**Pneumatic locating-pin clamp for welding fixtures**

**Who and why**
- Builders of car-body welding fixtures order from our catalogue, one unit at a time.
- They need one unit that locates a panel by its hole and holds it down round the same hole, so the welding gun has free access.

**Panel side**
- Pin diameter 24.5 mm, for 25 mm holes; sheet 0.6 to 3.5 mm.
- A panel arriving 5 mm off centre must still find its place.
- When open, a panel must go on and off freely.
- Hold-down at least 750 N at 0.5 MPa; close or open in 0.2 s.
- Each unit carries up to 5 kg of panel.
- A snagging gun may put 2.2 kN upward on the clamp or sideways on the pin, without lasting bend.

**Space and mass**
- Without leads, at most 170 mm long, 90 mm wide, 115 mm from fixture face to panel and 50 mm above it.
- Away from the pin and the panel's support, everything, including 25 mm high elbow fittings, stays 4 mm below the panel.
- At most 3 kg.

**Fixture and cell**
- Four M8 screws on 25 × 30 mm, with two 6 mm dowels 30 mm apart midway between them. Side mounting by two M8, 30 mm apart.
- Air 0.4 to 0.6 MPa through G1/4; proof pressure 1 MPa. The cell's valves trap the air at a stop.
- Separate "open" and "clamped" signals: two-wire, 24 V, at most 40 mA, M12 A-coded plugs.
- Weld spatter, dust and strong magnetic fields.

**Business**
- 1,000 a year; making cost at most €300.
- We are a fixture-component maker with machining and sheet-metal shops. Suppliers offer castings, forgings, extrusions, mouldings, heat treatment, grinding, plating and standard pneumatic parts.

## Design

**Decisions**

1. **Start from the worst loads.** Clamping needs 750 N. A 5 kg panel adds only 49 N. The snag, 2.2 kN up on the claw or sideways on the pin, therefore sizes the steel parts.

2. **Lay the cylinder across the pin.** An in-line unit is simpler, but the height forbids it. The hook measures 57 mm from claw to drive pin; its eye adds 7 mm, the barrel 51 mm and the collar's nose 9 mm. That makes 124 mm against 115 mm. With the cylinder lying down, the panel is 102.5 mm above the fixture face.

3. **Build the cylinder in.** An ISO 15552 cylinder of this bore is about 106 mm long plus the 16 mm stroke. With the 99 mm of body in front, the unit would reach 221 mm. An own barrel with a closed end is 51 mm long, and the unit 150 mm.

4. **Choose a 50 mm bore.** With a 20 mm rod the pulling area is 1,649 mm², so 0.5 MPa gives 825 N. A bell crank turns the pull through 90°.
   - On the thickest sheet the hook pull is 825 × 22 / cos² 6.9° / 19.1 = about 960 N, before friction and the guide pin's share.
   - A 40 mm bore with a 16 mm rod gives 528 N at the piston and about 615 N in the hook. That is too little.

5. **Let one straight slot steer the claw.** The hook hangs on the crank and runs over a fixed 8 mm guide pin. Its slot slants 14°, which throws the claw out as the hook comes down. Near the seat the crank's arc cancels most of the slant.
   - Open, the claw's tip is 8.8 mm from the pin's axis, where the pin's radius is 10.8 mm. It is hidden.
   - Clamped, the tip stands 15.6 to 15.9 mm out, about 3 mm beyond a centred hole's edge.
   - A bent slot would also work, but adds a corner to mill and wear.

6. **Keep side thrust off the rod.** At the seat the crank's slotted arm leans 17.9°, so the roller pushes sideways with 825 × tan 17.9° = 267 N. The rod bush is only 10 mm long and the cross pin is 37 mm in front of it. Two more rollers on the cross pin therefore run in tracks in the body's cheeks and take this force.

7. **Give the crank a real bearing.** At 0.6 MPa the pivot carries about 1.95 kN, the sum of roller and hook forces. Two flanged bronze bushes give 2 × 10.5 × 10 mm, so the pressure is 9 MPa. The pivot is 10 mm thick; the drive and cross pins are 8 mm.

8. **Make the pin hollow and replaceable.** Above a 5.5 mm land it tapers at 10° a side to a 12.8 mm round tip, which catches a hole about 6 mm off centre. It stands 44.5 mm above the seat.
   - A 28 mm spigot in the body takes its side load. A dowel aims its window.
   - The seat's recess is 0.05 mm shallower than the pin's flange, so the seat's four screws clamp the pin.
   - A snag 2 mm above the seat bends the pin by 2,200 × 16 = 35 N·m at the flange. With about 595 mm³ of section left beside the window, that is 59 MPa. At the tip the arm is 58.5 mm, which gives 129 N·m and 216 MPa.

9. **Raise the seat for the fittings.** The port rib ends 39 mm from the cylinder's axis. Elbows of 25 mm and a 4 mm gap ask for 68 mm; the seat plane is at 69.5 mm.

10. **Let air hold the clamp.** A toggle lock would need more links and a release. The cell already traps the air at a stop, so there is none. A burst hose will release the panel, and up to 5 kg could drop on someone: holding at a burst hose is missed. Before release, a pilot-operated check valve with a hand vent must therefore go behind the front port's elbow, joined to it by metal pipe, and be tested with the hose vented. Still to be worked out are the valve's make, place and fixing, the pipe's run and the pilot line from the rear port's hose. Behind the barrel only 170 - 150 = 20 mm of the permitted length is left, and valve and pipe must also stay 4 mm below the panel. The model doesn't have this valve or its pipe yet.

11. **Keep the barrel in aluminium.** It contains about 0.1 litre of metal, so steel would add 0.5 kg, about the whole mass margin. The 3.5 mm end wall sees about 0.75 × 1 × 25.6² / 3.5² = 40 MPa at proof pressure. The air passages are 3 mm wide. At 150 mm/s air goes through them at up to 1,963 × 150 / 7.07 = 42 m/s.

12. **Spread the switches.** The clamped switch sits under a steel hood on the upper face. A second one on the lower face would make the unit 92 mm wide, so the open switch lies in a groove beside the ports. Two magnet half rings in the piston work both.

13. **Guard the mechanism with sheet.** A zinc-plated 1.5 mm cover shields the linkage on the panel side, the front and both flanks; toward the fixture it stays partly open. Its upper side is a separate plate, because our brake can't fold so deep a U. Thin spring-steel plates close the sides of the hook's slot inside the pin.

**How each family is made at 1,000 a year**

- Body: milled from C45. A casting would need a pattern and still have every bore, track and thread machined, so it doesn't serve the cost aim.
- Barrel: extruded 6063. The die gives the switch grooves, dovetail and port rib along the whole length, leaving sawing, boring and drilling. The bore is hard anodised.
- Collar and piston: turned from 6061.
- Forked rod: turned and milled from C45, ground and hard chromed.
- Crank, hook, locating pin, seat and joint pins: 16MnCr5, machined, case-hardened and ground where they bear.
- Rollers: turned from 100Cr6, hardened and ground. Pivot bushes: turned from phosphor bronze.
- Cover, hood, shim and shield plates: laser-cut; cover and hood are then folded.
- Switch holder and cap: milled 6061, anodised.
- Bought: seals, wear ring, magnets, bumpers, rod bush, guide pin, clips, screws, switches and plugs.

**Hoses and leads**

- The front port clamps and the rear one opens. Throttles go in the hoses, because the elbows use the height.
- Each switch has its own lead and M12 plug.

**Assembly**

1. Press the clocking dowel into the body and the bronze bushes into the crank. Fit bush, seals and scraper to the collar, and slide it on the rod from the stud's end, so no seal passes the fork.
2. Screw on the piston over its gasket, push the cartridge into the barrel and fit the circlip.
3. Bolt the cylinder to the body with four M6 screws.
4. Lay the middle roller in the crank's slot. Fit crank, pivot, cross pin and outer rollers.
5. Lower the hook and pin it. Hang the shield plates and press in the guide pin.
6. Fit shim, locating pin and seat.
7. Close the cover and set the switches.

**Service**

- The cover comes off with the seat in place. Four screws free the seat and the pin, the pieces that wear first.

**Check against the brief**

- Pin 24.5 mm: met.
- Sheet 0.6 to 3.5 mm: met; the claw passes the hole's edge by about 3 mm at the thick end.
- 5 mm off centre: met, about 6 mm.
- Panel free to go on and off when open: met; the claw's tip lies inside the pin.
- 750 N: to be tested. The hook pull is 960 N on the thickest sheet, before losses.
- 0.2 s: to be tested; 16 mm at 150 mm/s takes 0.11 s.
- 5 kg: met; its 49 N is about a twentieth of the hook pull.
- Panel held when a hose bursts: missed until the check valve of decision 10 is worked out. Size, mass and the 4 mm under the panel must then be checked again with it.
- 2.2 kN snag: to be tested. The hook's throat is the highest of the sections worked, at about 300 MPa before its notch effect, which must first be worked out for the 1.7 mm radius and set against the hook's yield strength. The air holds only about 1 kN at 0.5 MPa, so the claw may lift in a snag.
- Size: met; 150 mm long, 79 mm wide, 102.5 mm below the panel and 44.5 mm above.
- 4 mm under the panel: met for the unit and its fittings; 5.5 mm over the elbows, 7.7 mm over the seat screws. The open switch's lead leaves toward the panel, and the clamped switch's plug is drawn only about 2 mm under it; both must be tied back in the fixture.
- 3 kg: met by estimate, 2.4 to 2.7 kg.
- Fixture holes, G1/4 ports and M12 plugs: met; four M8 on 25 × 30 mm, two 6 mm dowel holes 30 mm apart midway between them, two M8 30 mm apart on each side, two G1/4 ports and two A-coded plugs.
- Air 0.4 to 0.6 MPa: to be tested. At 0.4 MPa the hook pull on the thickest sheet falls to about 770 N, before losses.
- 1 MPa proof: to be tested.
- Two signals: to be tested, also close to a working welding gun. The field at the clamped switch is estimated at 4.8 mT against a 3 mT threshold.
- €300: not costed; shop times and suppliers' prices must be added up before release. The extruded barrel, milled body and bought standard parts serve it.
- Spatter and dust: not shown. A shutter or wiper for the window and seals for the pivots are still to be designed, and a trial in a welding cell must set the cleaning interval.
- Weak spots still open: air alone holds the clamp, the pin's window has no shutter, and the greased pivots are unsealed.

design.py (build123d, millimetres) builds the pieces and their assembly, and ends with product, the parts list, where each made piece names the folder of its shop programs. Its other words: bodies: what moves as one, the first standing still; joins: how the copies of a body hold; joints: a tree, each at 0 in the pose drawn; flexible: thin and springy; stops: copies that meet at the end of a range; loops: pins that close a linkage; cables: drawn only; order: each copy with the way it comes from, and how far; show: about six seconds of the product at work; stands: false if it is held, hung or bolted down; mounted: what a wall, door or bench holds; along: threaded on before the wire is fixed; part_of: the larger machine; yearly: how many are made in a year; spec: the ratings, loads, sizes and flows of such a product; drives: what moves each axis; tools: tool points with their payload. Part 1 of 2:

FILE: design.py
"""Right-angle pneumatic locating-pin clamp, 50 mm bore, 24.5 mm pin.

The cylinder lies along x and the pin along y. When the rod is drawn in, a bell crank pulls the hook
down; its slanted slot, running over a fixed guide pin, throws the claw out of the pin's window. Near
the seat the crank's arc makes up for the slant, so the claw comes down almost straight.
"""
from math import acos, atan, cos, degrees, hypot, radians, sin, tan

from build123d import *


def polar(length, angle, start=(0, 0)):
    return (start[0] + length * cos(radians(angle)), start[1] + length * sin(radians(angle)))


def turned(point, angle):
    c, s = cos(radians(angle)), sin(radians(angle))
    return (point[0] * c - point[1] * s, point[0] * s + point[1] * c, *point[2:])


def four(a, b):
    return [(a, b), (-a, b), (-a, -b), (a, -b)]


# ---------------------------------------------------------------- sizes
TAP_DRILL = {2: 1.6, 2.5: 2.05, 3: 2.5, 4: 3.3, 5: 4.2, 6: 5, 8: 6.8}
PITCH = {2: 0.4, 2.5: 0.45, 3: 0.5, 4: 0.7, 5: 0.8, 6: 1, 8: 1.25}
DRILL_POINT = 140
LEAD_IN = 0.5
HOLE_BREAK = 0.3
ROOT_R = 0.5  # in the shoulders of hardened pins
RUNNING_PLAY = 0.03  # off the diameter of each pivot pin
PRESS = 0.04  # on the diameter of each bush
DOWEL_PRESS = 0.02  # off the holes of pressed dowels
SIDE_PLAY = 0.2
SLOT_PLAY = 0.15

# Cylinder
BORE = 50
ROD_D, STROKE = 20, 16  # STROKE ends where the empty claw lands on the seat
SPARE_STROKE = 1.5  # left beyond that for tolerances and wear
BARREL_W, BARREL_L, BARREL_CORNER = 64, 51, 3.5
RAIL_W, RAIL_DEPTH, RAIL_ANGLE = 10, 2.5, 60  # dovetail for the switch holder
TEE_AT, TEE_MOUTH, TEE_LIP, TEE_W, TEE_DEPTH = 12.5, 4, 1, 6, 4  # switch grooves
LINE_AT, LINE_W, LINE_DEPTH = 21, 1, 0.4
RIB_W, RIB_H = 19, 7  # carries the air ports
PORT_D, PORT_PITCH, PORT_DRILL, PORT_THREAD, PORT_DEPTH = 13.157, 1.337, 11.8, 9, 11.5  # G1/4 to ISO 228
PORTS_AT, PASSAGE_D = (12.5, 42), 3
RING_ENTRY_D, RING_RAMP, UNDERCUT_RAMP, UNDERCUT_W = 51.1, 1.5, 0.9, 3.2  # the bore is wider than the O-rings at its mouth and at both air passages
BOLT_AT, BOLT_HOLE, BOLT_SINK_D, BOLT_SINK = 25, 6.6, 11, 8  # four M6 on a 50 mm square
MOUTH_D, MOUTH_DEPTH = 52, 6
CIRCLIP_GROOVE_D, CIRCLIP_GROOVE_W, CIRCLIP_AT, CIRCLIP_T = 55, 2.15, 2, 2  # DIN 472 52 x 2
COLLAR_FACE, COLLAR_FLANGE, COLLAR_PLAY = 12, 1.85, 0.05
NOSE_D, NOSE_L, NOSE_BORE = 32, 9, 20.5  # the collar's nose centres the cylinder in the body
COLLAR_RING_D, COLLAR_RING_W, COLLAR_RING_AT = 46.8, 2.65, 9  # for an O-ring 46.5 x 2
ROD_BUSH_D, ROD_BUSH_L = 23, 10
SEAL_D, SEAL_W, SEAL_AT, SCRAPER_W = 26, 4.15, -4.5, 3
PISTON_D, PISTON_L = 49.7, 16
WEAR_D, WEAR_W, WEAR_AT = 47, 6, 1.5
MAGNET_D, MAGNET_W, MAGNET_AT, MAGNET_SPLIT = 39, 3, 3, 0.5  # two half rings, shut in by the wear ring
PISTON_RING_D, PISTON_RING_W, PISTON_RING_AT = 44.7, 4, 9  # for an O-ring 44.5 x 3
BUMPER_D, BUMPER_BORE, BUMPER_T, BUMPER_SEAT_D, BUMPER_SUNK = 34, 24, 2, 34.4, 1
SPANNER_HOLE, SPANNER_AT, SPANNER_DEPTH = 3, 9, 4
ROD_SUNK, ROD_PLAY = 2, 0.04
ROD_PILOT_D, ROD_RAMP = 19, 2  # the collar's seals go on from this end, up a ramp from the pilot
STUD_D, STUD_PITCH, STUD_L = 10, 1.25, 14  # M10 x 1.25
RELIEF_D, RELIEF_W, GASKET_SEAT_D = 8.2, 2.65, 11.4  # an O-ring 8 x 2 in the thread's relief seals the rod in the piston
ROD_NOSE, FORK_DEPTH, ROD_FLAT_L, ROD_TAPER = 8, 20, 9, (3, 1)  # from the cross pin
PISTON_AT = COLLAR_FACE + BUMPER_T - BUMPER_SUNK
BORE_DEPTH = PISTON_AT + PISTON_L + BUMPER_T - BUMPER_SUNK + STROKE + SPARE_STROKE
PASSAGES_AT = (COLLAR_FACE + UNDERCUT_W / 2, BORE_DEPTH - UNDERCUT_W / 2)

# Body
FLANGE_W, FLANGE_L, FLANGE_TOP = 66, 20, 37
BODY_W, BODY_BOTTOM, BODY_TOP, FOOT_L = 45, -33, 52.5, 45
SLOPE_FOOT = (-2.5, 32, 5)  # a 45 degree slope rises from this rounded corner to the top
ARM_END, ARM_EDGE, ARM_UNDER, CHEEK_FRONT, CHEEK_KNEE, NOTCH_R = -95, 1.5, 35, -53, -19, 8.5
TAB_STEP_Z = 2  # from here up, the arm's end is set back for the tab of the cover's upper side
LEDGE_W, LEDGE_L, LEDGE_END = 55.4, 6, -22  # backs the rear edges of the cover's sides
MOUNT_X, MOUNT_Z, DOWEL_D, DOWEL_DEPTH = (-10, -35), 15, 6, 10  # four M8 and two 6 H7 for the fixture
DOWEL_PILOT, DOWEL_DRILLED, DOWEL_BREAK = 5.8, 11.5, 0.15
SIDE_X, SIDE_Y, MOUNT_THREAD, MOUNT_DRILLED = -10, 15, 10, 13.5  # two M8 each side
POCKET_W, POCKET_Y, POCKET_FLOOR, POCKET_R = 22.2, (-13, 40), -21, 10
POCKET_LEAD_END = 24  # of the lead-in on each cheek
ROD_HOLE, NOSE_SEAT_DEPTH = 21.5, 10
BOLT_THREAD, BOLT_DRILLED, TOP_THREAD, TOP_DRILLED = 13.5, 16.5, 11, 14
NOSE_SCREW, NOSE_THREAD, NOSE_DRILLED = (44, 9.5), 8, 10.5  # two M4 hold the cover's nose on the arm's end
MID = FLANGE_W / 2

# Pin and seat
PIN_X, PIN_D, PIN_LAND, PIN_TAPER, PIN_HEIGHT = -69.5, 24.5, 5.5, 10, 44.5  # for a 25 mm panel hole
WINDOW_W, WINDOW_END, WINDOW_R = 8.3, 25.5, 1.7  # WINDOW_END: the centre of its round end, over the seat
PIN_FLANGE_D, PIN_FLANGE_T = 34.5, 2.5
SPIGOT_D, SPIGOT_L, SPIGOT_PLAY = 28, 5, 0.02
SPIGOT_SEAT_DEPTH, HOOK_WAY_D = 7, 26  # the shield plates hang on the step between these bores
CLOCK_D, CLOCK_L, CLOCK_AT, CLOCK_WAY, CLOCK_PLAY = 2.5, 8, 16.5, 110, 0.1  # a dowel in the body stands in a notch of the flange and aims the window
CLOCK_DEPTH, CLOCK_PILOT, CLOCK_DRILLED, CLOCK_SPARE = 5.5, 2.3, 7, 0.2
PIN_MOUTH, PIN_ROOM, PIN_DRILLED = (24.5, 0.5), (19.5, 15.5), (13, 40.5)  # diameter and end of each bore
SEAT_D, SEAT_H, SEAT_PLAY = 33, 16.5, 0.05
SEAT_L, SEAT_W, SEAT_T, SEAT_R = 39, 44, 6, 3
SEAT_SCREW, SEAT_HOLE = (14.4, 17), 5.5
RECESS_D, RECESS_R = 36, 0.76
NIP = 0.05  # the recess is so much shallower than the flange, so the seat's screws clamp the pin
SHIM_T, SHIM_HOLE, SHIM_NOTCH = 0.46, 29.6, 3
CLOCK = polar(CLOCK_AT, CLOCK_WAY)
SEAT_BASE = BODY_TOP + SHIM_T
SEAT_Y = SEAT_BASE + SEAT_H

# Crank and hook
PIVOT, PIVOT_D, PIVOT_END = (-42, 22), 10, 3
CRANK_W, LINK_T, HUB_R, EYE_R = 16, 8, 11.5, 7
ARM, ARM_ANGLE, PRONG_L, PRONG_R, SLOT_ROOT = 20, 80, 28, 2, 21.8
FORK_FLOOR = [(-HUB_R, -14), (-HUB_R, -6), (-7.5, 13)]  # of the gap that takes the hook
CRANK_OPEN = -22  # the slotted arm's lean with the rod out
BUSH_D, BUSH_L, BUSH_FLANGE_D, BUSH_FLANGE_T = 13, 7.5, 16, 3
BUSH_BORE = PIVOT_D + PRESS  # as turned: it closes to the pivot's size when the bush is pressed in
DRIVE_D, DRIVE_HEAD_D, DRIVE_HEAD_T, DRIVE_END = 8, 11, 2, 2.5
DRIVE_CLIP, PIVOT_CLIP, CLIP_PLAY, GROOVE_PLAY = (6, 0.7), (8, 1), 0.1, 0.05  # groove and thickness to DIN 6799
ROLLER_D, TRACK_PLAY = 13, 0.06  # one roller drives the crank; two run in tracks in the cheeks and take its side thrust off the rod
GUIDE, GUIDE_D = (-65.5, 43), 8  # pressed through both cheeks
GUIDE_HOLE = GUIDE_D - DOWEL_PRESS
CAM_PLAY = 0.15
HOOK_OPEN, HOOK_EDGE = 6, 0.4  # the hook's lean when it is drawn in, and its lead-in all round
SLOT_L, SLOT_WAY, SLOT_SPARE = 15, 104, 0.4  # length and direction of the cam slot
CLAW_UNDER, CLAW_H, CLAW_TIP, THROAT, THROAT_R = 56.8, 6, 6.8, 0.5, 1.7
SHIELD_T, SHIELD_HOLE = 0.46, 8.4
SHIELD_W, SHIELD_EARS, SHIELD_WAIST, SHIELD_TONGUE = 23.8, 26.1, 21.6, 16.4
SHIELD_Y = (34.5, 47.4, 54, 62)  # foot, top of the ears, root and end of the tongue that covers the cam slot inside the pin
CROSS_X = PIVOT[0] + PIVOT[1] * tan(radians(CRANK_OPEN))
CRANK_SHUT = degrees(atan((CROSS_X + STROKE - PIVOT[0]) / PIVOT[1]))
TRACK_END = CROSS_X + STROKE + SPARE_STROKE + 0.2
CROSS_SPAN = CRANK_W + 2 * (LINK_T + CLIP_PLAY)
EYE = polar(ARM, 270 - ARM_ANGLE)
DRIVE = polar(ARM, 270 - ARM_ANGLE + CRANK_OPEN, PIVOT)
ROD_PIN = PISTON_AT + ROD_SUNK - CROSS_X
SLOT_OPEN = turned((GUIDE[0] - DRIVE[0], GUIDE[1] - DRIVE[1]), -HOOK_OPEN)
SLOT_LINE = [polar(-SLOT_SPARE, SLOT_WAY, SLOT_OPEN), polar(SLOT_L + SLOT_SPARE, SLOT_WAY, SLOT_OPEN)]
HOOK_OUTLINE = [(EYE_R, -EYE_R, EYE_R - 0.5), (EYE_R, 7, 10), (1.6, 29, 20), (THROAT, CLAW_UNDER, THROAT_R), (CLAW_TIP, CLAW_UNDER, 0.5),
                (CLAW_TIP, CLAW_UNDER + 3.5, 1), (CLAW_TIP - 2.5, CLAW_UNDER + CLAW_H, 1), (-6, CLAW_UNDER + CLAW_H, 2), (-7.8, 42.5, 8),
                (-13, 35, 6), (-13, 24, 10), (-EYE_R, 4, 10), (-EYE_R, -EYE_R, EYE_R - 0.5)]

# Cover
COVER_T, COVER_W, COVER_REAR, COVER_HEM = 1.52, 59, -20.5, -32.5
COVER_KNEE, COVER_SLOPE, COVER_SLOPE_L, COVER_SEAM = 16.5, 47, 49, 0.4
COVER_WINDOW_PLAY, COVER_RELIEF = 0.7, 0.8
COVER_SCREW_X, COVER_SCREW_Z, COVER_HOLE = (-28, -42), 17.5, 4.8
COVER_TOP, COVER_NOSE = BODY_TOP + COVER_T, ARM_END - COVER_T
COVER_JOINT = 0.4  # the upper side is a plate of its own, screwed down by a flange and a tab: the brake can't fold so deep a U
TAB_Y, TAB_END = (18, COVER_TOP - 2 * COVER_T - COVER_RELIEF), TAB_STEP_Z + 1  # the tab lies behind the nose, under its upper screw

# Switches; their heights count from the barrel's upper face
HOLDER_X, HOLDER_L, HOLDER_Y, HOLDER_LIFT, DECK = 28, 19.2, (-10.5, 9.5), 0.25, 3.5
FOOT_DEPTH, FOOT_PLAY = 2, 0.03  # jacked up by its lock screw; let down, it has 0.17 a side to slide
CAP_L, CAP_PLAY = 16, 0.1
CAP_SCREW, CAP_HOLE, CAP_SINK_D, CAP_THREAD = (-8, 6), 2.2, 4.5, 4.5
LOCK_Y, LOCK_D, LOCK_L = -7.7, 2.5, 3
SWITCH_L, SWITCH_Y, SWITCH_H = 28.5, (-3.5, 9.5), 9.5
SWITCH_SCREW, SWITCH_SINK, SWITCH_SINK_W, SWITCH_BUSH = (-5.5, 3.5), 1.7, 5.5, (11, 9.5)
BOOT_D, BOOT_END, BOOT_AT = 7, 20.5, (2.5, 7)
HOOD_T, HOOD_L, HOOD_WINDOW, HOOD_WINDOW_Y, HOOD_END_H = 0.76, 31, (16.5, 7.5, 3), 3.5, 8
HOOD_BACK_H, HOOD_HOLE, HOOD_RELIEF, HOOD_PLAY = 9, 2.6, 0.4, 0.4
HOOD_TOP = DECK + SWITCH_H + HOOD_PLAY + HOOD_T
HOOD_BACK = SWITCH_Y[1] + HOOD_T
CHEEK_OUTLINE = [(HOLDER_Y[0], HOLDER_LIFT), (-13, 3), (-13, 6.5), (-6.5, 11), (SWITCH_Y[0], 11), (SWITCH_Y[0], DECK)]
CAP_OUTLINE = [(SWITCH_Y[0], DECK), (SWITCH_Y[0], 13.5), (-14.5, 6), (-14.5, 5), (-12.5, DECK)]
GROOVE_SWITCH_X, GROOVE_SWITCH_L, GROOVE_SCREW_AT, GROOVE_LEAD_AT = 1, 24, 3, 21
GROOVE_HEAD_W, GROOVE_HEAD_H, GROOVE_SCREW_L = 5.6, 4.5, 8  # lower than the port rib, under the spanner's swing
LABEL_X, LABEL_FROM, LABEL_T = (4.5, 46.5), 22, 0.1
THICK_LEAD, THIN_LEAD = 5, 3.2
PLUG_D, PLUG_NUT_D, PLUG_THREAD = 14, 14.5, 12  # M12 x 1 to IEC 61076-2-101
MOULDED_PLUG, MOULDED_L, MOULDED_WAY = (93, 62, PLUG_NUT_D / 2), 27.5, -4.5
SCREWED_PLUG, SCREWED_L, SCREWED_WAY = (94.5, 98, 7.5), 33, -33
PLUG_NUT_L, PLUG_THREAD_L = 7.5, 8.5
SLEEVE_AT, SLEEVE_WAY, SLEEVE_L = (57.5, 91, 23), (18, 5.5, -4), 19


# ---------------------------------------------------------------- sketches
def outline(corners):
    """A face from corners (x, y) or (x, y, radius)."""
    face = Face(Wire.make_polygon([c[:2] for c in corners]))
    for corner in corners:
        if len(corner) > 2:
            face = face.fillet_2d(corner[2], [min(face.vertices(), key=lambda v: hypot(v.X - corner[0], v.Y - corner[1]))])
    return face if face.normal_at().Z > 0 else -face


def section(corners):
    """Half the section of a round piece, from corners (radius, z)."""
    return Plane.XZ * outline(corners)


def drilled(*steps, point=DRILL_POINT, edge=HOLE_BREAK):
    """A hole down from z = 0 in steps (diameter, depth), with a broken edge and the drill's point."""
    corners, top = [(0, 0), (steps[0][0] / 2 + edge, 0)][:2 if edge else 1], edge
    for d, depth in steps:
        corners += [(d / 2, -top), (d / 2, -depth)]
        top = depth
    corners.append((0, -top - steps[-1][0] / 2 / tan(radians(point / 2))))
    return Solid.revolve(section(corners), 360, Axis.Z)


def tapped(d, thread, depth, edge=HOLE_BREAK):
    return drilled((d, thread), (TAP_DRILL[d], depth), edge=edge)


def facing(at, out):
    return Location(Plane(origin=at, z_dir=out))


def ring(bore, outside, z0, z1):
    return section([(bore / 2, z0), (outside / 2, z0), (outside / 2, z1), (bore / 2, z1)])


def barrel_corners():
    """The extrusion's section; +x is the side of the ports, +y the side of the switch holder."""
    h, flare = BARREL_W / 2, RAIL_DEPTH / tan(radians(RAIL_ANGLE))
    tee = [(h, -TEE_MOUTH / 2), (h - TEE_LIP, -TEE_MOUTH / 2), (h - TEE_LIP, -TEE_W / 2), (h - TEE_DEPTH, -TEE_W / 2)]
    tee += [(x, -y) for x, y in reversed(tee)]
    grooves = [(x, TEE_AT + y) for x, y in tee]
    grooves += [(h, LINE_AT - LINE_W / 2), (h - LINE_DEPTH, LINE_AT), (h, LINE_AT + LINE_W / 2), (h, h - BARREL_CORNER)]
    rail = [(h - RAIL_DEPTH, RAIL_W / 2 + flare), (h, RAIL_W / 2)]
    rib = [(h + RIB_H, RIB_W / 2 - LEAD_IN), (h + RIB_H - LEAD_IN, RIB_W / 2), (h, RIB_W / 2)]
    corners = []
    for angle, middle in ((0, rib), (90, rail), (180, rail), (270, rail)):
        half = middle + grooves
        corners += [turned(c, angle) for c in [(x, -y) for x, y in reversed(half)] + half]
    return corners


def neck_corners():
    slope_top = (SLOPE_FOOT[0] - (BODY_TOP - SLOPE_FOOT[1]), BODY_TOP)
    return [(0, BODY_BOTTOM), (0, SLOPE_FOOT[1]), SLOPE_FOOT, slope_top, (ARM_END + ARM_EDGE, BODY_TOP), (ARM_END, BODY_TOP - ARM_EDGE), (ARM_END, ARM_UNDER),
            (CHEEK_FRONT, ARM_UNDER, NOTCH_R), (CHEEK_FRONT, CHEEK_KNEE - FOOT_L - CHEEK_FRONT, NOTCH_R), (-FOOT_L, CHEEK_KNEE, NOTCH_R), (-FOOT_L, BODY_BOTTOM)]


def flange_corners():
    slope_top = (SLOPE_FOOT[0] - (FLANGE_TOP - SLOPE_FOOT[1]), FLANGE_TOP)
    return [(0, BODY_BOTTOM), (0, SLOPE_FOOT[1]), SLOPE_FOOT, slope_top, (-FLANGE_L, FLANGE_TOP), (-FLANGE_L, BODY_BOTTOM)]


def ledge_corners():
    front = -FLANGE_L - LEDGE_L
    return [(-FLANGE_L / 2, FLANGE_TOP), (front, FLANGE_TOP), (front, LEDGE_END + LEDGE_L), (-FLANGE_L, LEDGE_END, NOTCH_R), (-FLANGE_L, BODY_BOTTOM), (-FLANGE_L / 2, BODY_BOTTOM)]


def pocket_corners():
    return [(y, z, POCKET_R) for y, z in ((POCKET_Y[0], -POCKET_W / 2), (POCKET_Y[1], -POCKET_W / 2), (POCKET_Y[1], POCKET_W / 2), (POCKET_Y[0], POCKET_W / 2))]


def pocket_lead_corners():
    """The lead-in between the cheeks, (x, z)."""
    half = [(CHEEK_FRONT, POCKET_W / 2 + LEAD_IN), (CHEEK_FRONT + 2 * LEAD_IN, POCKET_W / 2 - LEAD_IN)]
    return half + [(x, -z) for x, z in reversed(half)]


def crank_arm_sketch():
    """The hub and the forked arm, at the crank's full width."""
    way, spread = 270 - ARM_ANGLE, degrees(acos((HUB_R - EYE_R) / ARM))
    with BuildSketch() as arm:
        Circle(HUB_R)
        with Locations(EYE):
            Circle(EYE_R)
        add(outline([polar(HUB_R, way - spread), polar(EYE_R, way - spread, EYE), polar(EYE_R, way + spread, EYE), polar(HUB_R, way + spread)]))
    return arm.sketch


def crank_tongue_sketch():
    """The slotted arm that takes the roller."""
    with BuildSketch() as tongue:
        add(outline([(HUB_R, 0), (-HUB_R, 0), (-HUB_R, -PRONG_L, PRONG_R), (HUB_R, -PRONG_L, PRONG_R)]))
        with Locations((0, -PRONG_L)):
            SlotCenterToCenter(2 * (PRONG_L - SLOT_ROOT), ROLLER_D + SLOT_PLAY, rotation=90, mode=Mode.SUBTRACT)
        chamfer([v for v in tongue.vertices() if abs(v.Y + PRONG_L) < 0.01 and abs(v.X) < ROLLER_D / 2 + SLOT_PLAY], LEAD_IN)
    return tongue.sketch


def hook_slot_sketch():
    with BuildSketch() as slot:
        SlotCenterPoint(polar(SLOT_L / 2, SLOT_WAY, SLOT_OPEN), SLOT_LINE[1], GUIDE_D + CAM_PLAY)
    return slot.sketch


def track_corners():
    """Open to the front, with a lead-in."""
    half = (ROLLER_D + TRACK_PLAY) / 2
    upper = [(CHEEK_FRONT - LEAD_IN, half + 2 * LEAD_IN), (CHEEK_FRONT + LEAD_IN, half), (TRACK_END + half, half, ROLLER_D / 2 - LEAD_IN)]
    return upper + [(x, -y, *r) for x, y, *r in reversed(upper)]


def seat_corners():
    return [(x, y, SEAT_R) for x, y in four(SEAT_L / 2, SEAT_W / 2)]


def shim_hole_sketch():
    """Passes the pin's spigot and the clocking dowel."""
    with BuildSketch() as hole:
        Circle(SHIM_HOLE / 2)
        SlotCenterPoint(polar(CLOCK_AT / 2, CLOCK_WAY), CLOCK, SHIM_NOTCH)
    return hole.sketch


def shield_corners():
    low, ear_top, root, top = (y - GUIDE[1] for y in SHIELD_Y)
    step = BODY_TOP - SPIGOT_SEAT_DEPTH - GUIDE[1]
    half = [(SHIELD_W / 2, low, 1), (SHIELD_W / 2, step), (SHIELD_EARS / 2, step), (SHIELD_EARS / 2, ear_top, 0.5), (SHIELD_WAIST / 2, ear_top, 0.5),
            (SHIELD_TONGUE / 2, root, 2), (SHIELD_TONGUE / 2, top, 2)]
    return half + [(-x, y, *r) for x, y, *r in reversed(half)]


def cover_side_corners():
    """A side wall below its fold. Its edges stand a seam's width behind the nose and the slope."""
    below, inside = COVER_TOP - 2 * COVER_T, COVER_T + COVER_SEAM
    front, knee = COVER_NOSE + inside, COVER_KNEE + inside * tan(radians(90 - COVER_SLOPE) / 2)
    toe = (front + (knee - COVER_HEM) / tan(radians(COVER_SLOPE)), COVER_HEM)
    return [(COVER_REAR, below), (front, below), (front, knee, 2), (*toe, 1), (COVER_REAR, COVER_HEM, 0.5)]


def tabbed_side_corners():
    """The upper side wall, up to the fold of its tab."""
    rear, (front, below), (_, knee, _), *hem = cover_side_corners()
    fold = ARM_END + 2 * COVER_T
    return [rear, (fold + COVER_RELIEF, below), (fold + COVER_RELIEF, TAB_Y[1]), (fold, TAB_Y[1]),
            (fold, knee - (fold - front) * tan(radians(COVER_SLOPE))), *hem]


def pin_tip():
    """Radius and centre height of the round tip, and the point where the taper meets it."""
    taper, apex = radians(PIN_TAPER), SEAT_H + PIN_LAND + PIN_D / 2 / tan(radians(PIN_TAPER))
    radius = (apex - SEAT_H - PIN_HEIGHT) * sin(taper) / (1 - sin(taper))
    centre = SEAT_H + PIN_HEIGHT - radius
    return radius, centre, polar(radius, PIN_TAPER, (0, centre))


# ---------------------------------------------------------------- cylinder
def barrel_bore_corners():
    r, mouth, groove, wide = BORE / 2, MOUTH_D / 2, CIRCLIP_GROOVE_D / 2, RING_ENTRY_D / 2
    front, rear = COLLAR_FACE + UNDERCUT_W, BORE_DEPTH - UNDERCUT_W
    return [(0, 0), (mouth + LEAD_IN, 0), (mouth, LEAD_IN), (mouth, CIRCLIP_AT), (groove, CIRCLIP_AT), (groove, CIRCLIP_AT + CIRCLIP_GROOVE_W),
            (mouth, CIRCLIP_AT + CIRCLIP_GROOVE_W), (mouth, MOUTH_DEPTH), (wide, MOUTH_DEPTH), (r, MOUTH_DEPTH + RING_RAMP),
            (r, COLLAR_FACE - UNDERCUT_RAMP), (wide, COLLAR_FACE), (wide, front), (r, front + RING_RAMP),
            (r, rear - UNDERCUT_RAMP), (wide, rear), (wide, BORE_DEPTH), (0, BORE_DEPTH)]


def make_barrel():
    port_face = BARREL_W / 2 + RIB_H
    with BuildPart() as barrel:
        extrude(outline(barrel_corners()), BARREL_L)
        revolve(section(barrel_bore_corners()), Axis.Z, mode=Mode.SUBTRACT)
        with Locations([(x, y, BARREL_L) for x, y in four(BOLT_AT, BOLT_AT)]):
            CounterBoreHole(BOLT_HOLE / 2, BOLT_SINK_D / 2, BOLT_SINK)
        with Locations([facing((port_face, 0, z), (1, 0, 0)) for z in PORTS_AT]):
            add(drilled((PORT_D, PORT_THREAD), (PORT_DRILL, PORT_DEPTH), point=180), mode=Mode.SUBTRACT)
        with Locations([facing((port_face, 0, z), (1, 0, 0)) for z in PASSAGES_AT]):
            Hole(PASSAGE_D / 2, port_face - BORE / 2 + 1)
    return barrel.part


def collar_outside():
    """z counts from the barrel's front face."""
    r, flange, nose, front = (BORE - COLLAR_PLAY) / 2, (MOUTH_D - COLLAR_PLAY) / 2, (NOSE_D - COLLAR_PLAY) / 2, MOUTH_DEPTH - COLLAR_FLANGE
    return [(nose - LEAD_IN, -NOSE_L), (nose, LEAD_IN - NOSE_L), (nose, front), (flange, front), (flange, MOUTH_DEPTH), (r, MOUTH_DEPTH),
            (r, COLLAR_FACE - LEAD_IN), (r - LEAD_IN, COLLAR_FACE)]


def collar_inside():
    bush, seal, free = ROD_BUSH_D / 2, SEAL_D / 2, NOSE_BORE / 2
    return [(bush + LEAD_IN, COLLAR_FACE), (bush, COLLAR_FACE - LEAD_IN), (bush, COLLAR_FACE - ROD_BUSH_L), (free, COLLAR_FACE - ROD_BUSH_L),
            (free, SCRAPER_W - NOSE_L), (seal, SCRAPER_W - NOSE_L), (seal, LEAD_IN - NOSE_L), (seal + LEAD_IN, -NOSE_L)]


def make_collar():
    with BuildPart() as collar:
        revolve(section(collar_outside() + collar_inside()), Axis.Z)
        revolve(ring(COLLAR_RING_D, MOUTH_D, COLLAR_RING_AT - COLLAR_RING_W / 2, COLLAR_RING_AT + COLLAR_RING_W / 2), Axis.Z, mode=Mode.SUBTRACT)
        revolve(ring(ROD_D, SEAL_D, SEAL_AT, SEAL_AT + SEAL_W), Axis.Z, mode=Mode.SUBTRACT)
    return collar.part


PISTON_GROOVES = [(WEAR_D, WEAR_W, WEAR_AT), (MAGNET_D, MAGNET_W, MAGNET_AT), (PISTON_RING_D, PISTON_RING_W, PISTON_RING_AT)]


def piston_seats():
    """For the front bumper, the rod's shoulder and the gasket."""
    recess, rod, gasket = BUMPER_SEAT_D / 2, ROD_PILOT_D / 2, GASKET_SEAT_D / 2
    return [(recess, 0), (recess, BUMPER_SUNK), (rod + HOLE_BREAK, BUMPER_SUNK), (rod, BUMPER_SUNK + HOLE_BREAK), (rod, ROD_SUNK),
            (gasket + HOLE_BREAK, ROD_SUNK), (gasket, ROD_SUNK + LEAD_IN), (gasket, ROD_SUNK + RELIEF_W)]


def make_piston():
    r, recess = PISTON_D / 2, BUMPER_SEAT_D / 2
    with BuildPart() as piston:
        revolve(section([(STUD_D / 2, ROD_SUNK + RELIEF_W), *piston_seats()[::-1], (r - LEAD_IN, 0), (r, LEAD_IN), (r, PISTON_L - LEAD_IN), (r - LEAD_IN, PISTON_L),
                         (recess, PISTON_L), (recess, PISTON_L - BUMPER_SUNK), (STUD_D / 2, PISTON_L - BUMPER_SUNK)]), Axis.Z)
        for d, width, at in PISTON_GROOVES:
            revolve(ring(d, BORE, at, at + width), Axis.Z, mode=Mode.SUBTRACT)
        with Locations([(x, 0, PISTON_L - BUMPER_SUNK) for x in (-SPANNER_AT, SPANNER_AT)]):
            add(drilled((SPANNER_HOLE, SPANNER_DEPTH), point=118, edge=0), mode=Mode.SUBTRACT)
    return piston.part


def rod_pilot_corners():
    """From the shoulder over the pilot and up the seals' ramp."""
    pilot, length = (ROD_PILOT_D - ROD_PLAY) / 2, ROD_SUNK - BUMPER_SUNK
    return [(pilot - HOLE_BREAK, 0), (pilot, -HOLE_BREAK), (pilot, -length), ((ROD_D - ROD_PLAY) / 2, -length - ROD_RAMP)]


def make_rod():
    """The shoulder is at z = 0; the cross hole runs along y."""
    r, end, chamfer_l, gap = (ROD_D - ROD_PLAY) / 2, -ROD_PIN - ROD_NOSE, (STUD_D - RELIEF_D) / 2, (LINK_T + SIDE_PLAY) / 2
    fork = [(gap + LEAD_IN, end), (gap, end + LEAD_IN), (gap, FORK_DEPTH - ROD_PIN)]
    with BuildPart() as rod:
        revolve(section([(0, end), (r - ROD_TAPER[1], end), (r, end + ROD_TAPER[0]), *rod_pilot_corners()[::-1], (RELIEF_D / 2, 0), (RELIEF_D / 2, RELIEF_W),
                         (STUD_D / 2, RELIEF_W), (STUD_D / 2, STUD_L - chamfer_l), (RELIEF_D / 2, STUD_L), (0, STUD_L)]), Axis.Z)
        extrude(Plane.YZ * outline(fork + [(-y, z) for y, z in reversed(fork)]), ROD_D, both=True, mode=Mode.SUBTRACT)
        with Locations([(0, side * (CRANK_W + ROD_D) / 2, end) for side in (1, -1)]):
            Box(ROD_D, ROD_D, 2 * (ROD_NOSE + ROD_FLAT_L), mode=Mode.SUBTRACT)
        with Locations(facing((0, CRANK_W / 2, -ROD_PIN), (0, 1, 0))):
            add(drilled((DRIVE_D, ROD_D), edge=LEAD_IN), mode=Mode.SUBTRACT)
    return rod.part


# ---------------------------------------------------------------- body and mechanism
def body_holes():
    """Each family of holes, as points on the face that they enter."""
    return {
        "mount": [(x, BODY_BOTTOM, z) for x in MOUNT_X for z in (MOUNT_Z, -MOUNT_Z)],
        "dowel": [(sum(MOUNT_X) / 2, BODY_BOTTOM, z) for z in (MOUNT_Z, -MOUNT_Z)],
        "upper side": [(SIDE_X, y, MID) for y in (SIDE_Y, -SIDE_Y)],
        "lower side": [(SIDE_X, y, -MID) for y in (SIDE_Y, -SIDE_Y)],
        "bolt": [(0, y, z) for y, z in four(BOLT_AT, BOLT_AT)],
        "seat": [(PIN_X + x, BODY_TOP, z) for x, z in four(*SEAT_SCREW)],
        "clock": [(PIN_X + CLOCK[0], BODY_TOP, -CLOCK[1])],
        "cover": [(x, BODY_TOP, z) for x in COVER_SCREW_X for z in (COVER_SCREW_Z, -COVER_SCREW_Z)],
        "nose": [(ARM_END + COVER_T, *NOSE_SCREW), (ARM_END, NOSE_SCREW[0], -NOSE_SCREW[1])],
    }


def make_body():
    holes, mount = body_holes(), tapped(8, MOUNT_THREAD, MOUNT_DRILLED)
    with BuildPart() as body:
        extrude(outline(neck_corners()), BODY_W / 2, both=True)
        extrude(outline(flange_corners()), MID, both=True)
        extrude(outline(ledge_corners()), LEDGE_W / 2, both=True)
        extrude(Plane.YZ.offset(POCKET_FLOOR) * outline(pocket_corners()), ARM_END, mode=Mode.SUBTRACT)
        extrude(outline(track_corners()), BODY_W / 2, both=True, mode=Mode.SUBTRACT)
        extrude(Plane.XZ * outline(pocket_lead_corners()), -POCKET_LEAD_END, mode=Mode.SUBTRACT)
        with Locations([facing((CHEEK_FRONT, POCKET_LEAD_END, side * (POCKET_W / 2 - LEAD_IN)), (1, 0, 0)) for side in (1, -1)]):
            Cone(2 * LEAD_IN, 0, 2 * LEAD_IN, align=(Align.CENTER, Align.CENTER, Align.MIN), mode=Mode.SUBTRACT)
        with Locations((ARM_END, BODY_TOP, TAB_STEP_Z)):
            Box(COVER_T, BODY_TOP - ARM_UNDER, BODY_W / 2, align=(Align.MIN, Align.MAX, Align.MIN), mode=Mode.SUBTRACT)
        with Locations(facing((0, 0, 0), (1, 0, 0))):
            add(drilled((NOSE_D, NOSE_SEAT_DEPTH), (ROD_HOLE, 1 - POCKET_FLOOR), point=180, edge=LEAD_IN), mode=Mode.SUBTRACT)
        with Locations(facing((PIN_X, BODY_TOP, 0), (0, 1, 0))):
            add(drilled((SPIGOT_D, SPIGOT_SEAT_DEPTH), (HOOK_WAY_D, BODY_TOP - ARM_UNDER + 1), point=180, edge=LEAD_IN), mode=Mode.SUBTRACT)
        for at, d in ((PIVOT, PIVOT_D), (GUIDE, GUIDE_HOLE)):
            with Locations([facing((*at, side * BODY_W / 2), (0, 0, side)) for side in (1, -1)]):
                add(drilled((d, BODY_W / 2), point=180), mode=Mode.SUBTRACT)
        for name, out, hole in (("mount", (0, -1, 0), mount), ("upper side", (0, 0, 1), mount), ("lower side", (0, 0, -1), mount),
                                ("dowel", (0, -1, 0), drilled((DOWEL_D, DOWEL_DEPTH), (DOWEL_PILOT, DOWEL_DRILLED), edge=DOWEL_BREAK)),
                                ("clock", (0, 1, 0), drilled((CLOCK_D - DOWEL_PRESS, CLOCK_DEPTH), (CLOCK_PILOT, CLOCK_DRILLED), edge=DOWEL_BREAK)),
                                ("bolt", (1, 0, 0), tapped(6, BOLT_THREAD, BOLT_DRILLED)), ("nose", (-1, 0, 0), tapped(4, NOSE_THREAD, NOSE_DRILLED)),
                                ("seat", (0, 1, 0), tapped(5, TOP_THREAD, TOP_DRILLED)), ("cover", (0, 1, 0), tapped(4, TOP_THREAD, TOP_DRILLED))):
            with Locations([facing(at, out) for at in holes[name]]):
                add(hole, mode=Mode.SUBTRACT)
    return body.part


def make_crank():
    arm, tongue = crank_arm_sketch(), crank_tongue_sketch()
    with BuildPart() as crank:
        extrude(arm, CRANK_W / 2, both=True)
        extrude(tongue, LINK_T / 2, both=True)
        extrude(outline(FORK_FLOOR + [(-2 * ARM, FORK_FLOOR[-1][1]), (-2 * ARM, FORK_FLOOR[0][1])]), (LINK_T + SIDE_PLAY) / 2, both=True, mode=Mode.SUBTRACT)
        for at, d in (((0, 0), BUSH_D), (EYE, DRIVE_D)):
            with Locations([facing((*at, side * CRANK_W / 2), (0, 0, side)) for side in (1, -1)]):
                add(drilled((d, CRANK_W / 2), point=180, edge=LEAD_IN), mode=Mode.SUBTRACT)
    return crank.part


def make_hook():
    slot = hook_slot_sketch()
    with BuildPart() as hook:
        extrude(outline(HOOK_OUTLINE), LINK_T / 2, both=True)
        chamfer(hook.faces().filter_by(Axis.Z).edges(), HOOK_EDGE)
        extrude(slot, LINK_T, both=True, mode=Mode.SUBTRACT)
        with Locations([facing((0, 0, side * LINK_T / 2), (0, 0, side)) for side in (1, -1)]):
            add(drilled((DRIVE_D, LINK_T / 2), point=180), mode=Mode.SUBTRACT)
    return hook.part


def make_pivot_bush():
    """The flange stands on z = 0."""
    r, bore, flange = (BUSH_D + PRESS) / 2, BUSH_BORE / 2, BUSH_FLANGE_D / 2
    with BuildPart() as bush:
        revolve(section([(bore, HOLE_BREAK - BUSH_L), (bore + HOLE_BREAK, -BUSH_L), (r - HOLE_BREAK, -BUSH_L), (r, 1 - BUSH_L), (r, 0), (flange, 0),
                         (flange, BUSH_FLANGE_T - HOLE_BREAK), (flange - HOLE_BREAK, BUSH_FLANGE_T), (bore + HOLE_BREAK, BUSH_FLANGE_T), (bore, BUSH_FLANGE_T - HOLE_BREAK)]), Axis.Z)
    return bush.part


def make_clip_pin(d, span, spare, clip):
    """A plain pin with a groove for an E-clip on each side of the span."""
    r, end, groove = (d - RUNNING_PLAY) / 2, span / 2 + spare, span / 2 + CLIP_PLAY
    with BuildPart() as pin:
        revolve(section([(0, -end), (r - LEAD_IN, -end), (r, LEAD_IN - end), (r, end - LEAD_IN), (r - LEAD_IN, end), (0, end)]), Axis.Z)
        for side in (1, -1):
            revolve(ring(clip[0], 2 * d, side * groove, side * (groove + clip[1] + GROOVE_PLAY)), Axis.Z, mode=Mode.SUBTRACT)
    return pin.part


def make_crank_pivot():
    return make_clip_pin(PIVOT_D, BODY_W, PIVOT_END, PIVOT_CLIP)


def make_cross_pin():
    return make_clip_pin(DRIVE_D, CROSS_SPAN, DRIVE_END, DRIVE_CLIP)


def make_drive_pin():
    """The head stands on z = 0."""
    r, head, end, groove = (DRIVE_D - RUNNING_PLAY) / 2, DRIVE_HEAD_D / 2, -CRANK_W - DRIVE_END, -CRANK_W - CLIP_PLAY
    with BuildPart() as pin:
        revolve(section([(0, end), (r - LEAD_IN, end), (r, end + LEAD_IN), (r, 0, ROOT_R), (head, 0), (head, DRIVE_HEAD_T - HOLE_BREAK), (head - HOLE_BREAK, DRIVE_HEAD_T), (0, DRIVE_HEAD_T)]), Axis.Z)
        revolve(ring(DRIVE_CLIP[0], DRIVE_HEAD_D, groove, groove - DRIVE_CLIP[1] - GROOVE_PLAY), Axis.Z, mode=Mode.SUBTRACT)
    return pin.part


def make_roller():
    with BuildPart() as roller:
        Cylinder(ROLLER_D / 2, LINK_T)
        Hole(DRIVE_D / 2)
        chamfer(roller.edges().filter_by(GeomType.CIRCLE), HOLE_BREAK)
    return roller.part


def make_shield_plate():
    """The guide pin's hole is at the origin."""
    with BuildPart() as plate:
        extrude(Pos(PIN_X - GUIDE[0], 0) * outline(shield_corners()), SHIELD_T)
        Hole(SHIELD_HOLE / 2)
    return plate.part


def pin_inside():
    (mouth, mouth_end), (room, room_end), (small, small_end) = PIN_MOUTH, PIN_ROOM, PIN_DRILLED
    point = tan(radians(90 - DRILL_POINT / 2))
    return [(0, small_end + small / 2 * point), (small / 2, small_end), (small / 2, room_end + (room - small) / 2 * point), (room / 2, room_end),
            (room / 2, mouth_end + (mouth - room) / 2 * point), (mouth / 2, mouth_end), (mouth / 2, -SPIGOT_L)]


def make_locating_pin():
    """The flange stands on z = 0; the window looks along +x."""
    radius, centre, meet = pin_tip()
    r, spigot, flange, top = PIN_D / 2, (SPIGOT_D - SPIGOT_PLAY) / 2, PIN_FLANGE_D / 2, SEAT_H + PIN_HEIGHT
    with BuildPart() as pin:
        with BuildSketch(Plane.XZ) as half:
            with BuildLine():
                Polyline((0, top), *pin_inside(), (spigot - LEAD_IN, -SPIGOT_L), (spigot, LEAD_IN - SPIGOT_L), (spigot, 0), (flange, 0), (flange, PIN_FLANGE_T),
                         (r, PIN_FLANGE_T), (r, SEAT_H + PIN_LAND), meet)
                ThreePointArc(meet, polar(radius, 45, (0, centre)), (0, top))
            make_face()
            fillet([half.vertices().sort_by_distance((*root, 0))[0] for root in ((spigot, 0), (r, PIN_FLANGE_T))], ROOT_R)
        revolve(axis=Axis.Z)
        with BuildSketch():
            SlotCenterPoint(polar(flange, CLOCK_WAY), polar(CLOCK_AT - CLOCK_SPARE, CLOCK_WAY), CLOCK_D + CLOCK_PLAY)
        extrude(amount=PIN_FLANGE_T, mode=Mode.SUBTRACT)
        with BuildSketch(Plane.YZ):
            add(outline(pin_window()))
        extrude(amount=PIN_D, mode=Mode.SUBTRACT)
    return pin.part


def pin_window():
    low, high = PIN_MOUTH[1] - WINDOW_R, SEAT_H + WINDOW_END + WINDOW_W / 2
    return [(-WINDOW_W / 2, low, WINDOW_R), (WINDOW_W / 2, low, WINDOW_R), (WINDOW_W / 2, high, LINK_T / 2), (-WINDOW_W / 2, high, LINK_T / 2)]


def make_seat():
    """z counts from the underside of the pin's flange."""
    recess = RECESS_D / 2
    with BuildPart() as seat:
        extrude(Plane.XY.offset(NIP) * outline(seat_corners()), SEAT_T - NIP)
        revolve(section([(0, NIP), (recess, NIP), (recess, SEAT_T), (SEAT_D / 2, SEAT_T, RECESS_R), (SEAT_D / 2, SEAT_H - HOLE_BREAK), (SEAT_D / 2 - HOLE_BREAK, SEAT_H), (0, SEAT_H)]), Axis.Z)
        revolve(section([(0, 0), (recess, 0), (recess, PIN_FLANGE_T, RECESS_R), (0, PIN_FLANGE_T)]), Axis.Z, mode=Mode.SUBTRACT)
        with Locations(facing((0, 0, PIN_FLANGE_T), (0, 0, -1))):
            add(drilled((PIN_D + SEAT_PLAY, SEAT_H), point=180, edge=LEAD_IN), mode=Mode.SUBTRACT)
        with Locations(four(*SEAT_SCREW)):
            Hole(SEAT_HOLE / 2)
    return seat.part


def make_seat_shim():
    hole = shim_hole_sketch()
    with BuildPart() as shim:
        extrude(outline(seat_corners()), SHIM_T)
        extrude(hole, SHIM_T, mode=Mode.SUBTRACT)
        with Locations(four(*SEAT_SCREW)):
            Hole(SEAT_HOLE / 2)
    return shim.part


def cover_edge_corners(side):
    """Where half of the far wall ends, (x, z): along the joint and round the seat's rear corner."""
    x, z = PIN_X + SEAT_L / 2 + COVER_WINDOW_PLAY, SEAT_W / 2 + COVER_WINDOW_PLAY
    return [(COVER_REAR, side * COVER_JOINT / 2), (x, side * COVER_JOINT / 2, 1), (x, side * z, SEAT_R)]


def cover_wall_corners():
    """The far wall's free edge; it is open toward the upper side, so that the cover comes off with the seat in place."""
    x, z = PIN_X - SEAT_L / 2 - COVER_WINDOW_PLAY, SEAT_W / 2 + COVER_WINDOW_PLAY
    return [*cover_edge_corners(-1), (x, -z, SEAT_R), (x, z - COVER_JOINT)]


def make_cover():
    """Lower half of the far wall, lower side, nose and slope."""
    t, half, top, wall = COVER_T, COVER_W / 2, COVER_TOP, cover_wall_corners()
    below, fold_x, fold_z = top - 2 * t, COVER_NOSE + 2 * t, 2 * t - half
    relief, free = (fold_x + COVER_RELIEF, fold_z + COVER_RELIEF), wall[-1][1]
    knee, inner_knee = (COVER_NOSE, COVER_KNEE), (COVER_NOSE + t, COVER_KNEE + t * tan(radians(90 - COVER_SLOPE) / 2))
    end = polar(COVER_SLOPE_L, -COVER_SLOPE, knee)
    with BuildPart() as cover:
        extrude(Plane.XZ.offset(-top) * outline([*wall, (fold_x, free), (fold_x, relief[1]), relief, (relief[0], fold_z), (COVER_REAR, fold_z)]), t)
        extrude(Plane.YZ.offset(relief[0]) * outline([(below - t, -half), (top, -half, 2 * t), (top, relief[1]), (top - t, relief[1]),
                                                      (top - t, t - half, t), (below - t, t - half)]), COVER_REAR - relief[0])
        extrude(Plane.XY.offset(-half) * outline(cover_side_corners()), t)
        extrude(Plane.XY.offset(relief[1]) * outline([(relief[0], top), (COVER_NOSE, top, 2 * t), (COVER_NOSE, below - t), (COVER_NOSE + t, below - t),
                                                      (COVER_NOSE + t, top - t, t), (relief[0], top - t)]), free - relief[1])
        extrude(outline([(COVER_NOSE, below), (*knee, 2 * t), end, polar(t, 90 - COVER_SLOPE, end), (*inner_knee, t), (COVER_NOSE + t, below)]), half, both=True)
        with Locations([facing((x, top, -COVER_SCREW_Z), (0, 1, 0)) for x in COVER_SCREW_X] + [facing((ARM_END, y, z), (-1, 0, 0)) for _, y, z in body_holes()["nose"]]):
            Hole(COVER_HOLE / 2, 2 * t)
    return cover.part


def cover_flange_corners():
    """The upper side's half of the far wall, (x, z), up to its fold."""
    front, fold, edge = cover_side_corners()[1][0], COVER_W / 2 - 2 * COVER_T, cover_edge_corners(1)
    return [(COVER_REAR, fold), *edge, (front, edge[-1][1]), (front, fold)]


def make_cover_side():
    t, half, top, flange = COVER_T, COVER_W / 2, COVER_TOP, cover_flange_corners()
    (front, fold), below, wall = flange[-1], top - 2 * t, tabbed_side_corners()
    with BuildPart() as side:
        extrude(Plane.YZ.offset(front) * outline([(below - t, half), (top, half, 2 * t), (top, fold - t), (top - t, fold - t), (top - t, half - t, t), (below - t, half - t)]), COVER_REAR - front)
        with Locations((front, below, half)):
            Box(wall[1][0] - front, t, t, align=(Align.MIN, Align.MAX, Align.MAX), mode=Mode.SUBTRACT)
        extrude(Plane.XY.offset(half - t) * outline(wall), t)
        extrude(Plane.XZ.offset(-top) * outline(flange), t)
        extrude(Plane.XZ.offset(-TAB_Y[1]) * outline([(ARM_END + 3 * t, half), (ARM_END, half, 2 * t), (ARM_END, TAB_END), (ARM_END + t, TAB_END),
                                                      (ARM_END + t, half - t, t), (ARM_END + 3 * t, half - t)]), TAB_Y[1] - TAB_Y[0])
        with Locations([facing((x, top, COVER_SCREW_Z), (0, 1, 0)) for x in COVER_SCREW_X] + [facing((ARM_END, *NOSE_SCREW), (-1, 0, 0))]):
            Hole(COVER_HOLE / 2, 2 * t)
    return side.part


# ---------------------------------------------------------------- switch holder (origin: middle of the barrel's upper face, at the holder)
def holder_foot_corners():
    flank = lambda z: RAIL_W / 2 - FOOT_PLAY - z / tan(radians(RAIL_ANGLE))
    half = [(flank(HOLDER_LIFT), HOLDER_LIFT), (flank(-FOOT_DEPTH), -FOOT_DEPTH)]
    return half + [(-y, z) for y, z in reversed(half)]


def make_switch_holder():
    with BuildPart() as holder:
        extrude(Plane.YZ * outline(CHEEK_OUTLINE + [(HOLDER_Y[1], DECK), (HOLDER_Y[1], HOLDER_LIFT)]), HOLDER_L / 2, both=True)
        extrude(Plane.YZ * outline(holder_foot_corners()), HOLDER_L / 2, both=True)
        with Locations((0, 0, DECK)):
            Box(CAP_L + CAP_PLAY, 3 * CAP_L, CAP_L, align=(Align.CENTER, Align.CENTER, Align.MIN), mode=Mode.SUBTRACT)
        with Locations([facing((side * HOLDER_L / 2, *CAP_SCREW), (side, 0, 0)) for side in (1, -1)]):
            CounterSinkHole(CAP_HOLE / 2, CAP_SINK_D / 2, HOLDER_L / 2, 90)
        with Locations((0, LOCK_Y, DECK)):
            Hole(LOCK_D / 2)
        with Locations((*SWITCH_SCREW, DECK)):
            Hole(2 / 2)
    return holder.part


def make_holder_cap():
    """Keeps spatter off the holder's lock screw."""
    with BuildPart() as cap:
        extrude(Plane.YZ * outline(CAP_OUTLINE), CAP_L / 2, both=True)
        with Locations([facing((side * CAP_L / 2, *CAP_SCREW), (side, 0, 0)) for side in (1, -1)]):
            add(drilled((2, CAP_THREAD), (TAP_DRILL[2], CAP_L / 2), point=180, edge=0), mode=Mode.SUBTRACT)
    return cap.part


def hood_notch_corners():
    """Passes the lead's boot; (y, z) on the rear end flange."""
    (y, z), r, low = BOOT_AT, BOOT_D / 2 + HOOD_PLAY, HOOD_TOP - HOOD_END_H
    return [(y - r, low), (y + r, low), (y + r, z + r, BOOT_D / 2), (y - r, z + r, BOOT_D / 2)]

def make_switch_hood():
    t, half, top, front = HOOD_T, HOOD_L / 2, HOOD_TOP, SWITCH_Y[0]
    fold_y, inside = HOOD_BACK - 2 * t - HOOD_RELIEF, half - 2 * t - HOOD_RELIEF
    with BuildPart() as hood:
        extrude(Plane.XZ.offset(-fold_y) * outline([(-half, top - HOOD_END_H), (-half, top, 2 * t), (half, top, 2 * t), (half, top - HOOD_END_H), (half - t, top - HOOD_END_H),
                                                    (half - t, top - t, t), (t - half, top - t, t), (t - half, top - HOOD_END_H)]), fold_y - front)
        extrude(Plane.YZ * outline([(fold_y, top), (HOOD_BACK, top, 2 * t), (HOOD_BACK, top - HOOD_BACK_H), (HOOD_BACK - t, top - HOOD_BACK_H), (HOOD_BACK - t, top - t, t), (fold_y, top - t)]), inside, both=True)
        with BuildSketch(Plane.XY.offset(top)):
            with Locations((0, HOOD_WINDOW_Y)):
                RectangleRounded(*HOOD_WINDOW)
        extrude(amount=-t, mode=Mode.SUBTRACT)
        extrude(Plane.YZ.offset(half) * outline(hood_notch_corners()), -t, mode=Mode.SUBTRACT)
        with Locations([facing((side * SWITCH_BUSH[0], HOOD_BACK, SWITCH_BUSH[1]), (0, 1, 0)) for side in (1, -1)]):
            Hole(HOOD_HOLE / 2, 2 * t)
    return hood.part


# ---------------------------------------------------------------- bought parts
def make_screw(d, length, head_d, head_h, key, domed=False):
    """ISO 4762 cap screw, or ISO 7045 pan head with a cross recess."""
    with BuildPart() as screw:
        revolve(section([(0, -length), (0.38 * d, -length), (d / 2, 0.12 * d - length), (d / 2, 0), (head_d / 2, 0),
                         (head_d / 2, head_h, head_h * (0.55 if domed else 0.1)), (0, head_h)]), Axis.Z)
        with BuildSketch(Plane.XY.offset(head_h)):
            if domed:
                Rectangle(key, key / 4)
                Rectangle(key / 4, key)
            else:
                RegularPolygon(key / 2, 6, major_radius=False)
        extrude(amount=-0.55 * head_h, mode=Mode.SUBTRACT)
    return screw.part


def make_button_screw(d, length, head_d, head_h, key):
    """ISO 7380."""
    rim, crown = (head_d / 2, 0.15 * head_h), (0.2 * head_d, head_h)
    with BuildPart() as screw:
        with BuildSketch(Plane.XZ):
            with BuildLine():
                Polyline(crown, (0, head_h), (0, -length), (0.38 * d, -length), (d / 2, 0.12 * d - length), (d / 2, 0), (head_d / 2, 0), rim)
                RadiusArc(crown, rim, 0.6 * head_d)
            make_face()
        revolve(axis=Axis.Z)
        with BuildSketch(Plane.XY.offset(head_h)):
            RegularPolygon(key / 2, 6, major_radius=False)
        extrude(amount=-0.7 * head_h, mode=Mode.SUBTRACT)
    return screw.part


def make_countersunk_screw(d, length, head_d, key):
    """ISO 10642."""
    with BuildPart() as screw:
        revolve(section([(0, -length), (0.38 * d, -length), (d / 2, 0.12 * d - length), (d / 2, (d - head_d) / 2), (head_d / 2, 0), (0, 0)]), Axis.Z)
        with BuildSketch():
            RegularPolygon(key / 2, 6, major_radius=False)
        extrude(amount=-0.4 * d, mode=Mode.SUBTRACT)
    return screw.part


def make_set_screw(d, length, key):
    """ISO 4026."""
    with BuildPart() as screw:
        revolve(section([(0, -length), (0.38 * d, -length), (d / 2, 0.12 * d - length), (d / 2, 0), (0, 0)]), Axis.Z)
        with BuildSketch():
            RegularPolygon(key / 2, 6, major_radius=False)
        extrude(amount=-0.5 * d, mode=Mode.SUBTRACT)
    return screw.part


def make_e_clip(groove, thickness):
    """DIN 6799, open toward +x."""
    with BuildPart() as clip:
        with BuildSketch():
            Circle(groove)
            Circle(groove / 2, mode=Mode.SUBTRACT)
            add(outline([(0, -0.42 * groove), (groove / 2, -0.42 * groove), (groove, -0.55 * groove), (groove, 0.55 * groove), (groove / 2, 0.42 * groove), (0, 0.42 * groove)]), mode=Mode.SUBTRACT)
        extrude(amount=thickness)
    return clip.part


def make_circlip():
    """DIN 472 52 x 2, as it sits in its groove."""
    r, lug = CIRCLIP_GROOVE_D / 2, 23
    with BuildPart() as clip:
        with BuildSketch():
            Circle(r)
            with Locations((1.1, 0)):
                Circle(r - 3.6, mode=Mode.SUBTRACT)
            with Locations([polar(lug, a) for a in (22, -22)]):
                Circle(2.9)
                Circle(1.25, mode=Mode.SUBTRACT)
            add(outline([(0, 0), polar(2 * r, -16), polar(2 * r, 16)]), mode=Mode.SUBTRACT)
        extrude(amount=CIRCLIP_T)
    return clip.part


def make_o_ring(bore, cord):
    with BuildPart() as o_ring:
        Torus((bore + cord) / 2, cord / 2)
    return o_ring.part


def make_ring(bore, outside, length, split=0, edge=0):
    with BuildPart() as part:
        revolve(ring(bore, outside, 0, length), Axis.Z)
        if edge:
            chamfer(part.edges().filter_by(GeomType.CIRCLE), edge)
        if split:
            Box(outside, split, 3 * length, align=(Align.MIN, Align.CENTER, Align.CENTER), mode=Mode.SUBTRACT)
    return part.part


def make_magnet():
    """Half a ring, on the +y side."""
    with BuildPart() as magnet:
        revolve(ring(MAGNET_D + 0.1, WEAR_D - 0.1, 0, MAGNET_W - 0.1), Axis.Z)
        split(bisect_by=Plane.ZX.offset(MAGNET_SPLIT / 2))
    return magnet.part


def make_rod_seal():
    """U-cup, its lips toward +z and drawn as they are before fitting."""
    a, b, h = ROD_D / 2, SEAL_D / 2, SEAL_W - 0.15
    with BuildPart() as seal:
        revolve(section([(a + 0.1, 0), (b - 0.1, 0), (b + 0.2, h - 0.6), (b - 0.2, h), (b - 0.9, h), (a + 1.5, h / 2), (a + 0.9, h), (a + 0.2, h), (a - 0.25, h - 0.6)]), Axis.Z)
    return seal.part


def make_scraper():
    """Its lip points to -z."""
    a, b = ROD_D / 2, (SEAL_D + PRESS) / 2
    with BuildPart() as scraper:
        revolve(section([(b, 0), (b, SCRAPER_W - HOLE_BREAK), (b - HOLE_BREAK, SCRAPER_W), (a + 0.8, SCRAPER_W), (a + 0.8, 1.5), (a - 0.2, -0.2), (a - 0.2, -0.7), (a + 0.5, -0.7), (a + 1.6, 0)]), Axis.Z)
    return scraper.part


def make_dowel(d, length, over=0):
    """It stands on z = 0; over is the middle of its tolerance."""
    with BuildPart() as pin:
        Cylinder((d + over) / 2, length, align=(Align.CENTER, Align.CENTER, Align.MIN))
        chamfer(pin.edges().filter_by(GeomType.CIRCLE), d / 10)
    return pin.part


def make_switch():
    with BuildPart() as switch:
        with Locations((0, sum(SWITCH_Y) / 2, DECK + SWITCH_H / 2)):
            Box(SWITCH_L, SWITCH_Y[1] - SWITCH_Y[0], SWITCH_H)
        chamfer(switch.faces().sort_by(Axis.Z)[-1].edges(), 0.5)
        with BuildSketch(Plane.YZ.offset(SWITCH_L / 2)):
            with Locations(BOOT_AT):
                Circle(BOOT_D / 2)
        extrude(amount=BOOT_END - SWITCH_L / 2)
        fillet(switch.faces().sort_by(Axis.X)[-1].edges(), 0.6)
        with Locations((*SWITCH_SCREW, DECK + SWITCH_H)):
            Box(SWITCH_SINK_W, SWITCH_SINK_W, 2 * SWITCH_SINK, mode=Mode.SUBTRACT)
            Hole(CAP_HOLE / 2)
        with Locations([facing((side * SWITCH_BUSH[0], SWITCH_Y[0], SWITCH_BUSH[1]), (0, -1, 0)) for side in (1, -1)]):
            CounterBoreHole(1, 1.7, 4)
    return switch.part


def make_groove_switch():
    """Along z, in the barrel's groove; x = 0 is the barrel's face."""
    foot, neck = TEE_W / 2 - 0.1, TEE_MOUTH / 2 - 0.1
    half = [(SIDE_PLAY - TEE_DEPTH, foot), (-TEE_LIP, foot), (-TEE_LIP, neck), (SIDE_PLAY, neck), (SIDE_PLAY, GROOVE_HEAD_W / 2), (GROOVE_HEAD_H, GROOVE_HEAD_W / 2, 0.5)]
    with BuildPart() as switch:
        extrude(outline(half + [(x, -y, *r) for x, y, *r in reversed(half)]), GROOVE_SWITCH_L)
        with Locations(facing((0, 0, GROOVE_SCREW_AT), (1, 0, 0))):
            Hole(2.5 / 2)
    return switch.part


def make_label():
    h, t = BARREL_W / 2, LABEL_T
    under = [(LABEL_FROM, h), (h - BARREL_CORNER, h), (h, h - BARREL_CORNER), (h, LABEL_FROM)]
    mitre = t * tan(radians(22.5))
    over = [(h + t, LABEL_FROM), (h + t, h - BARREL_CORNER + mitre), (h - BARREL_CORNER + mitre, h + t), (LABEL_FROM, h + t)]
    with BuildPart() as label:
        extrude(outline(under + over), LABEL_X[1] - LABEL_X[0])
    return label.part
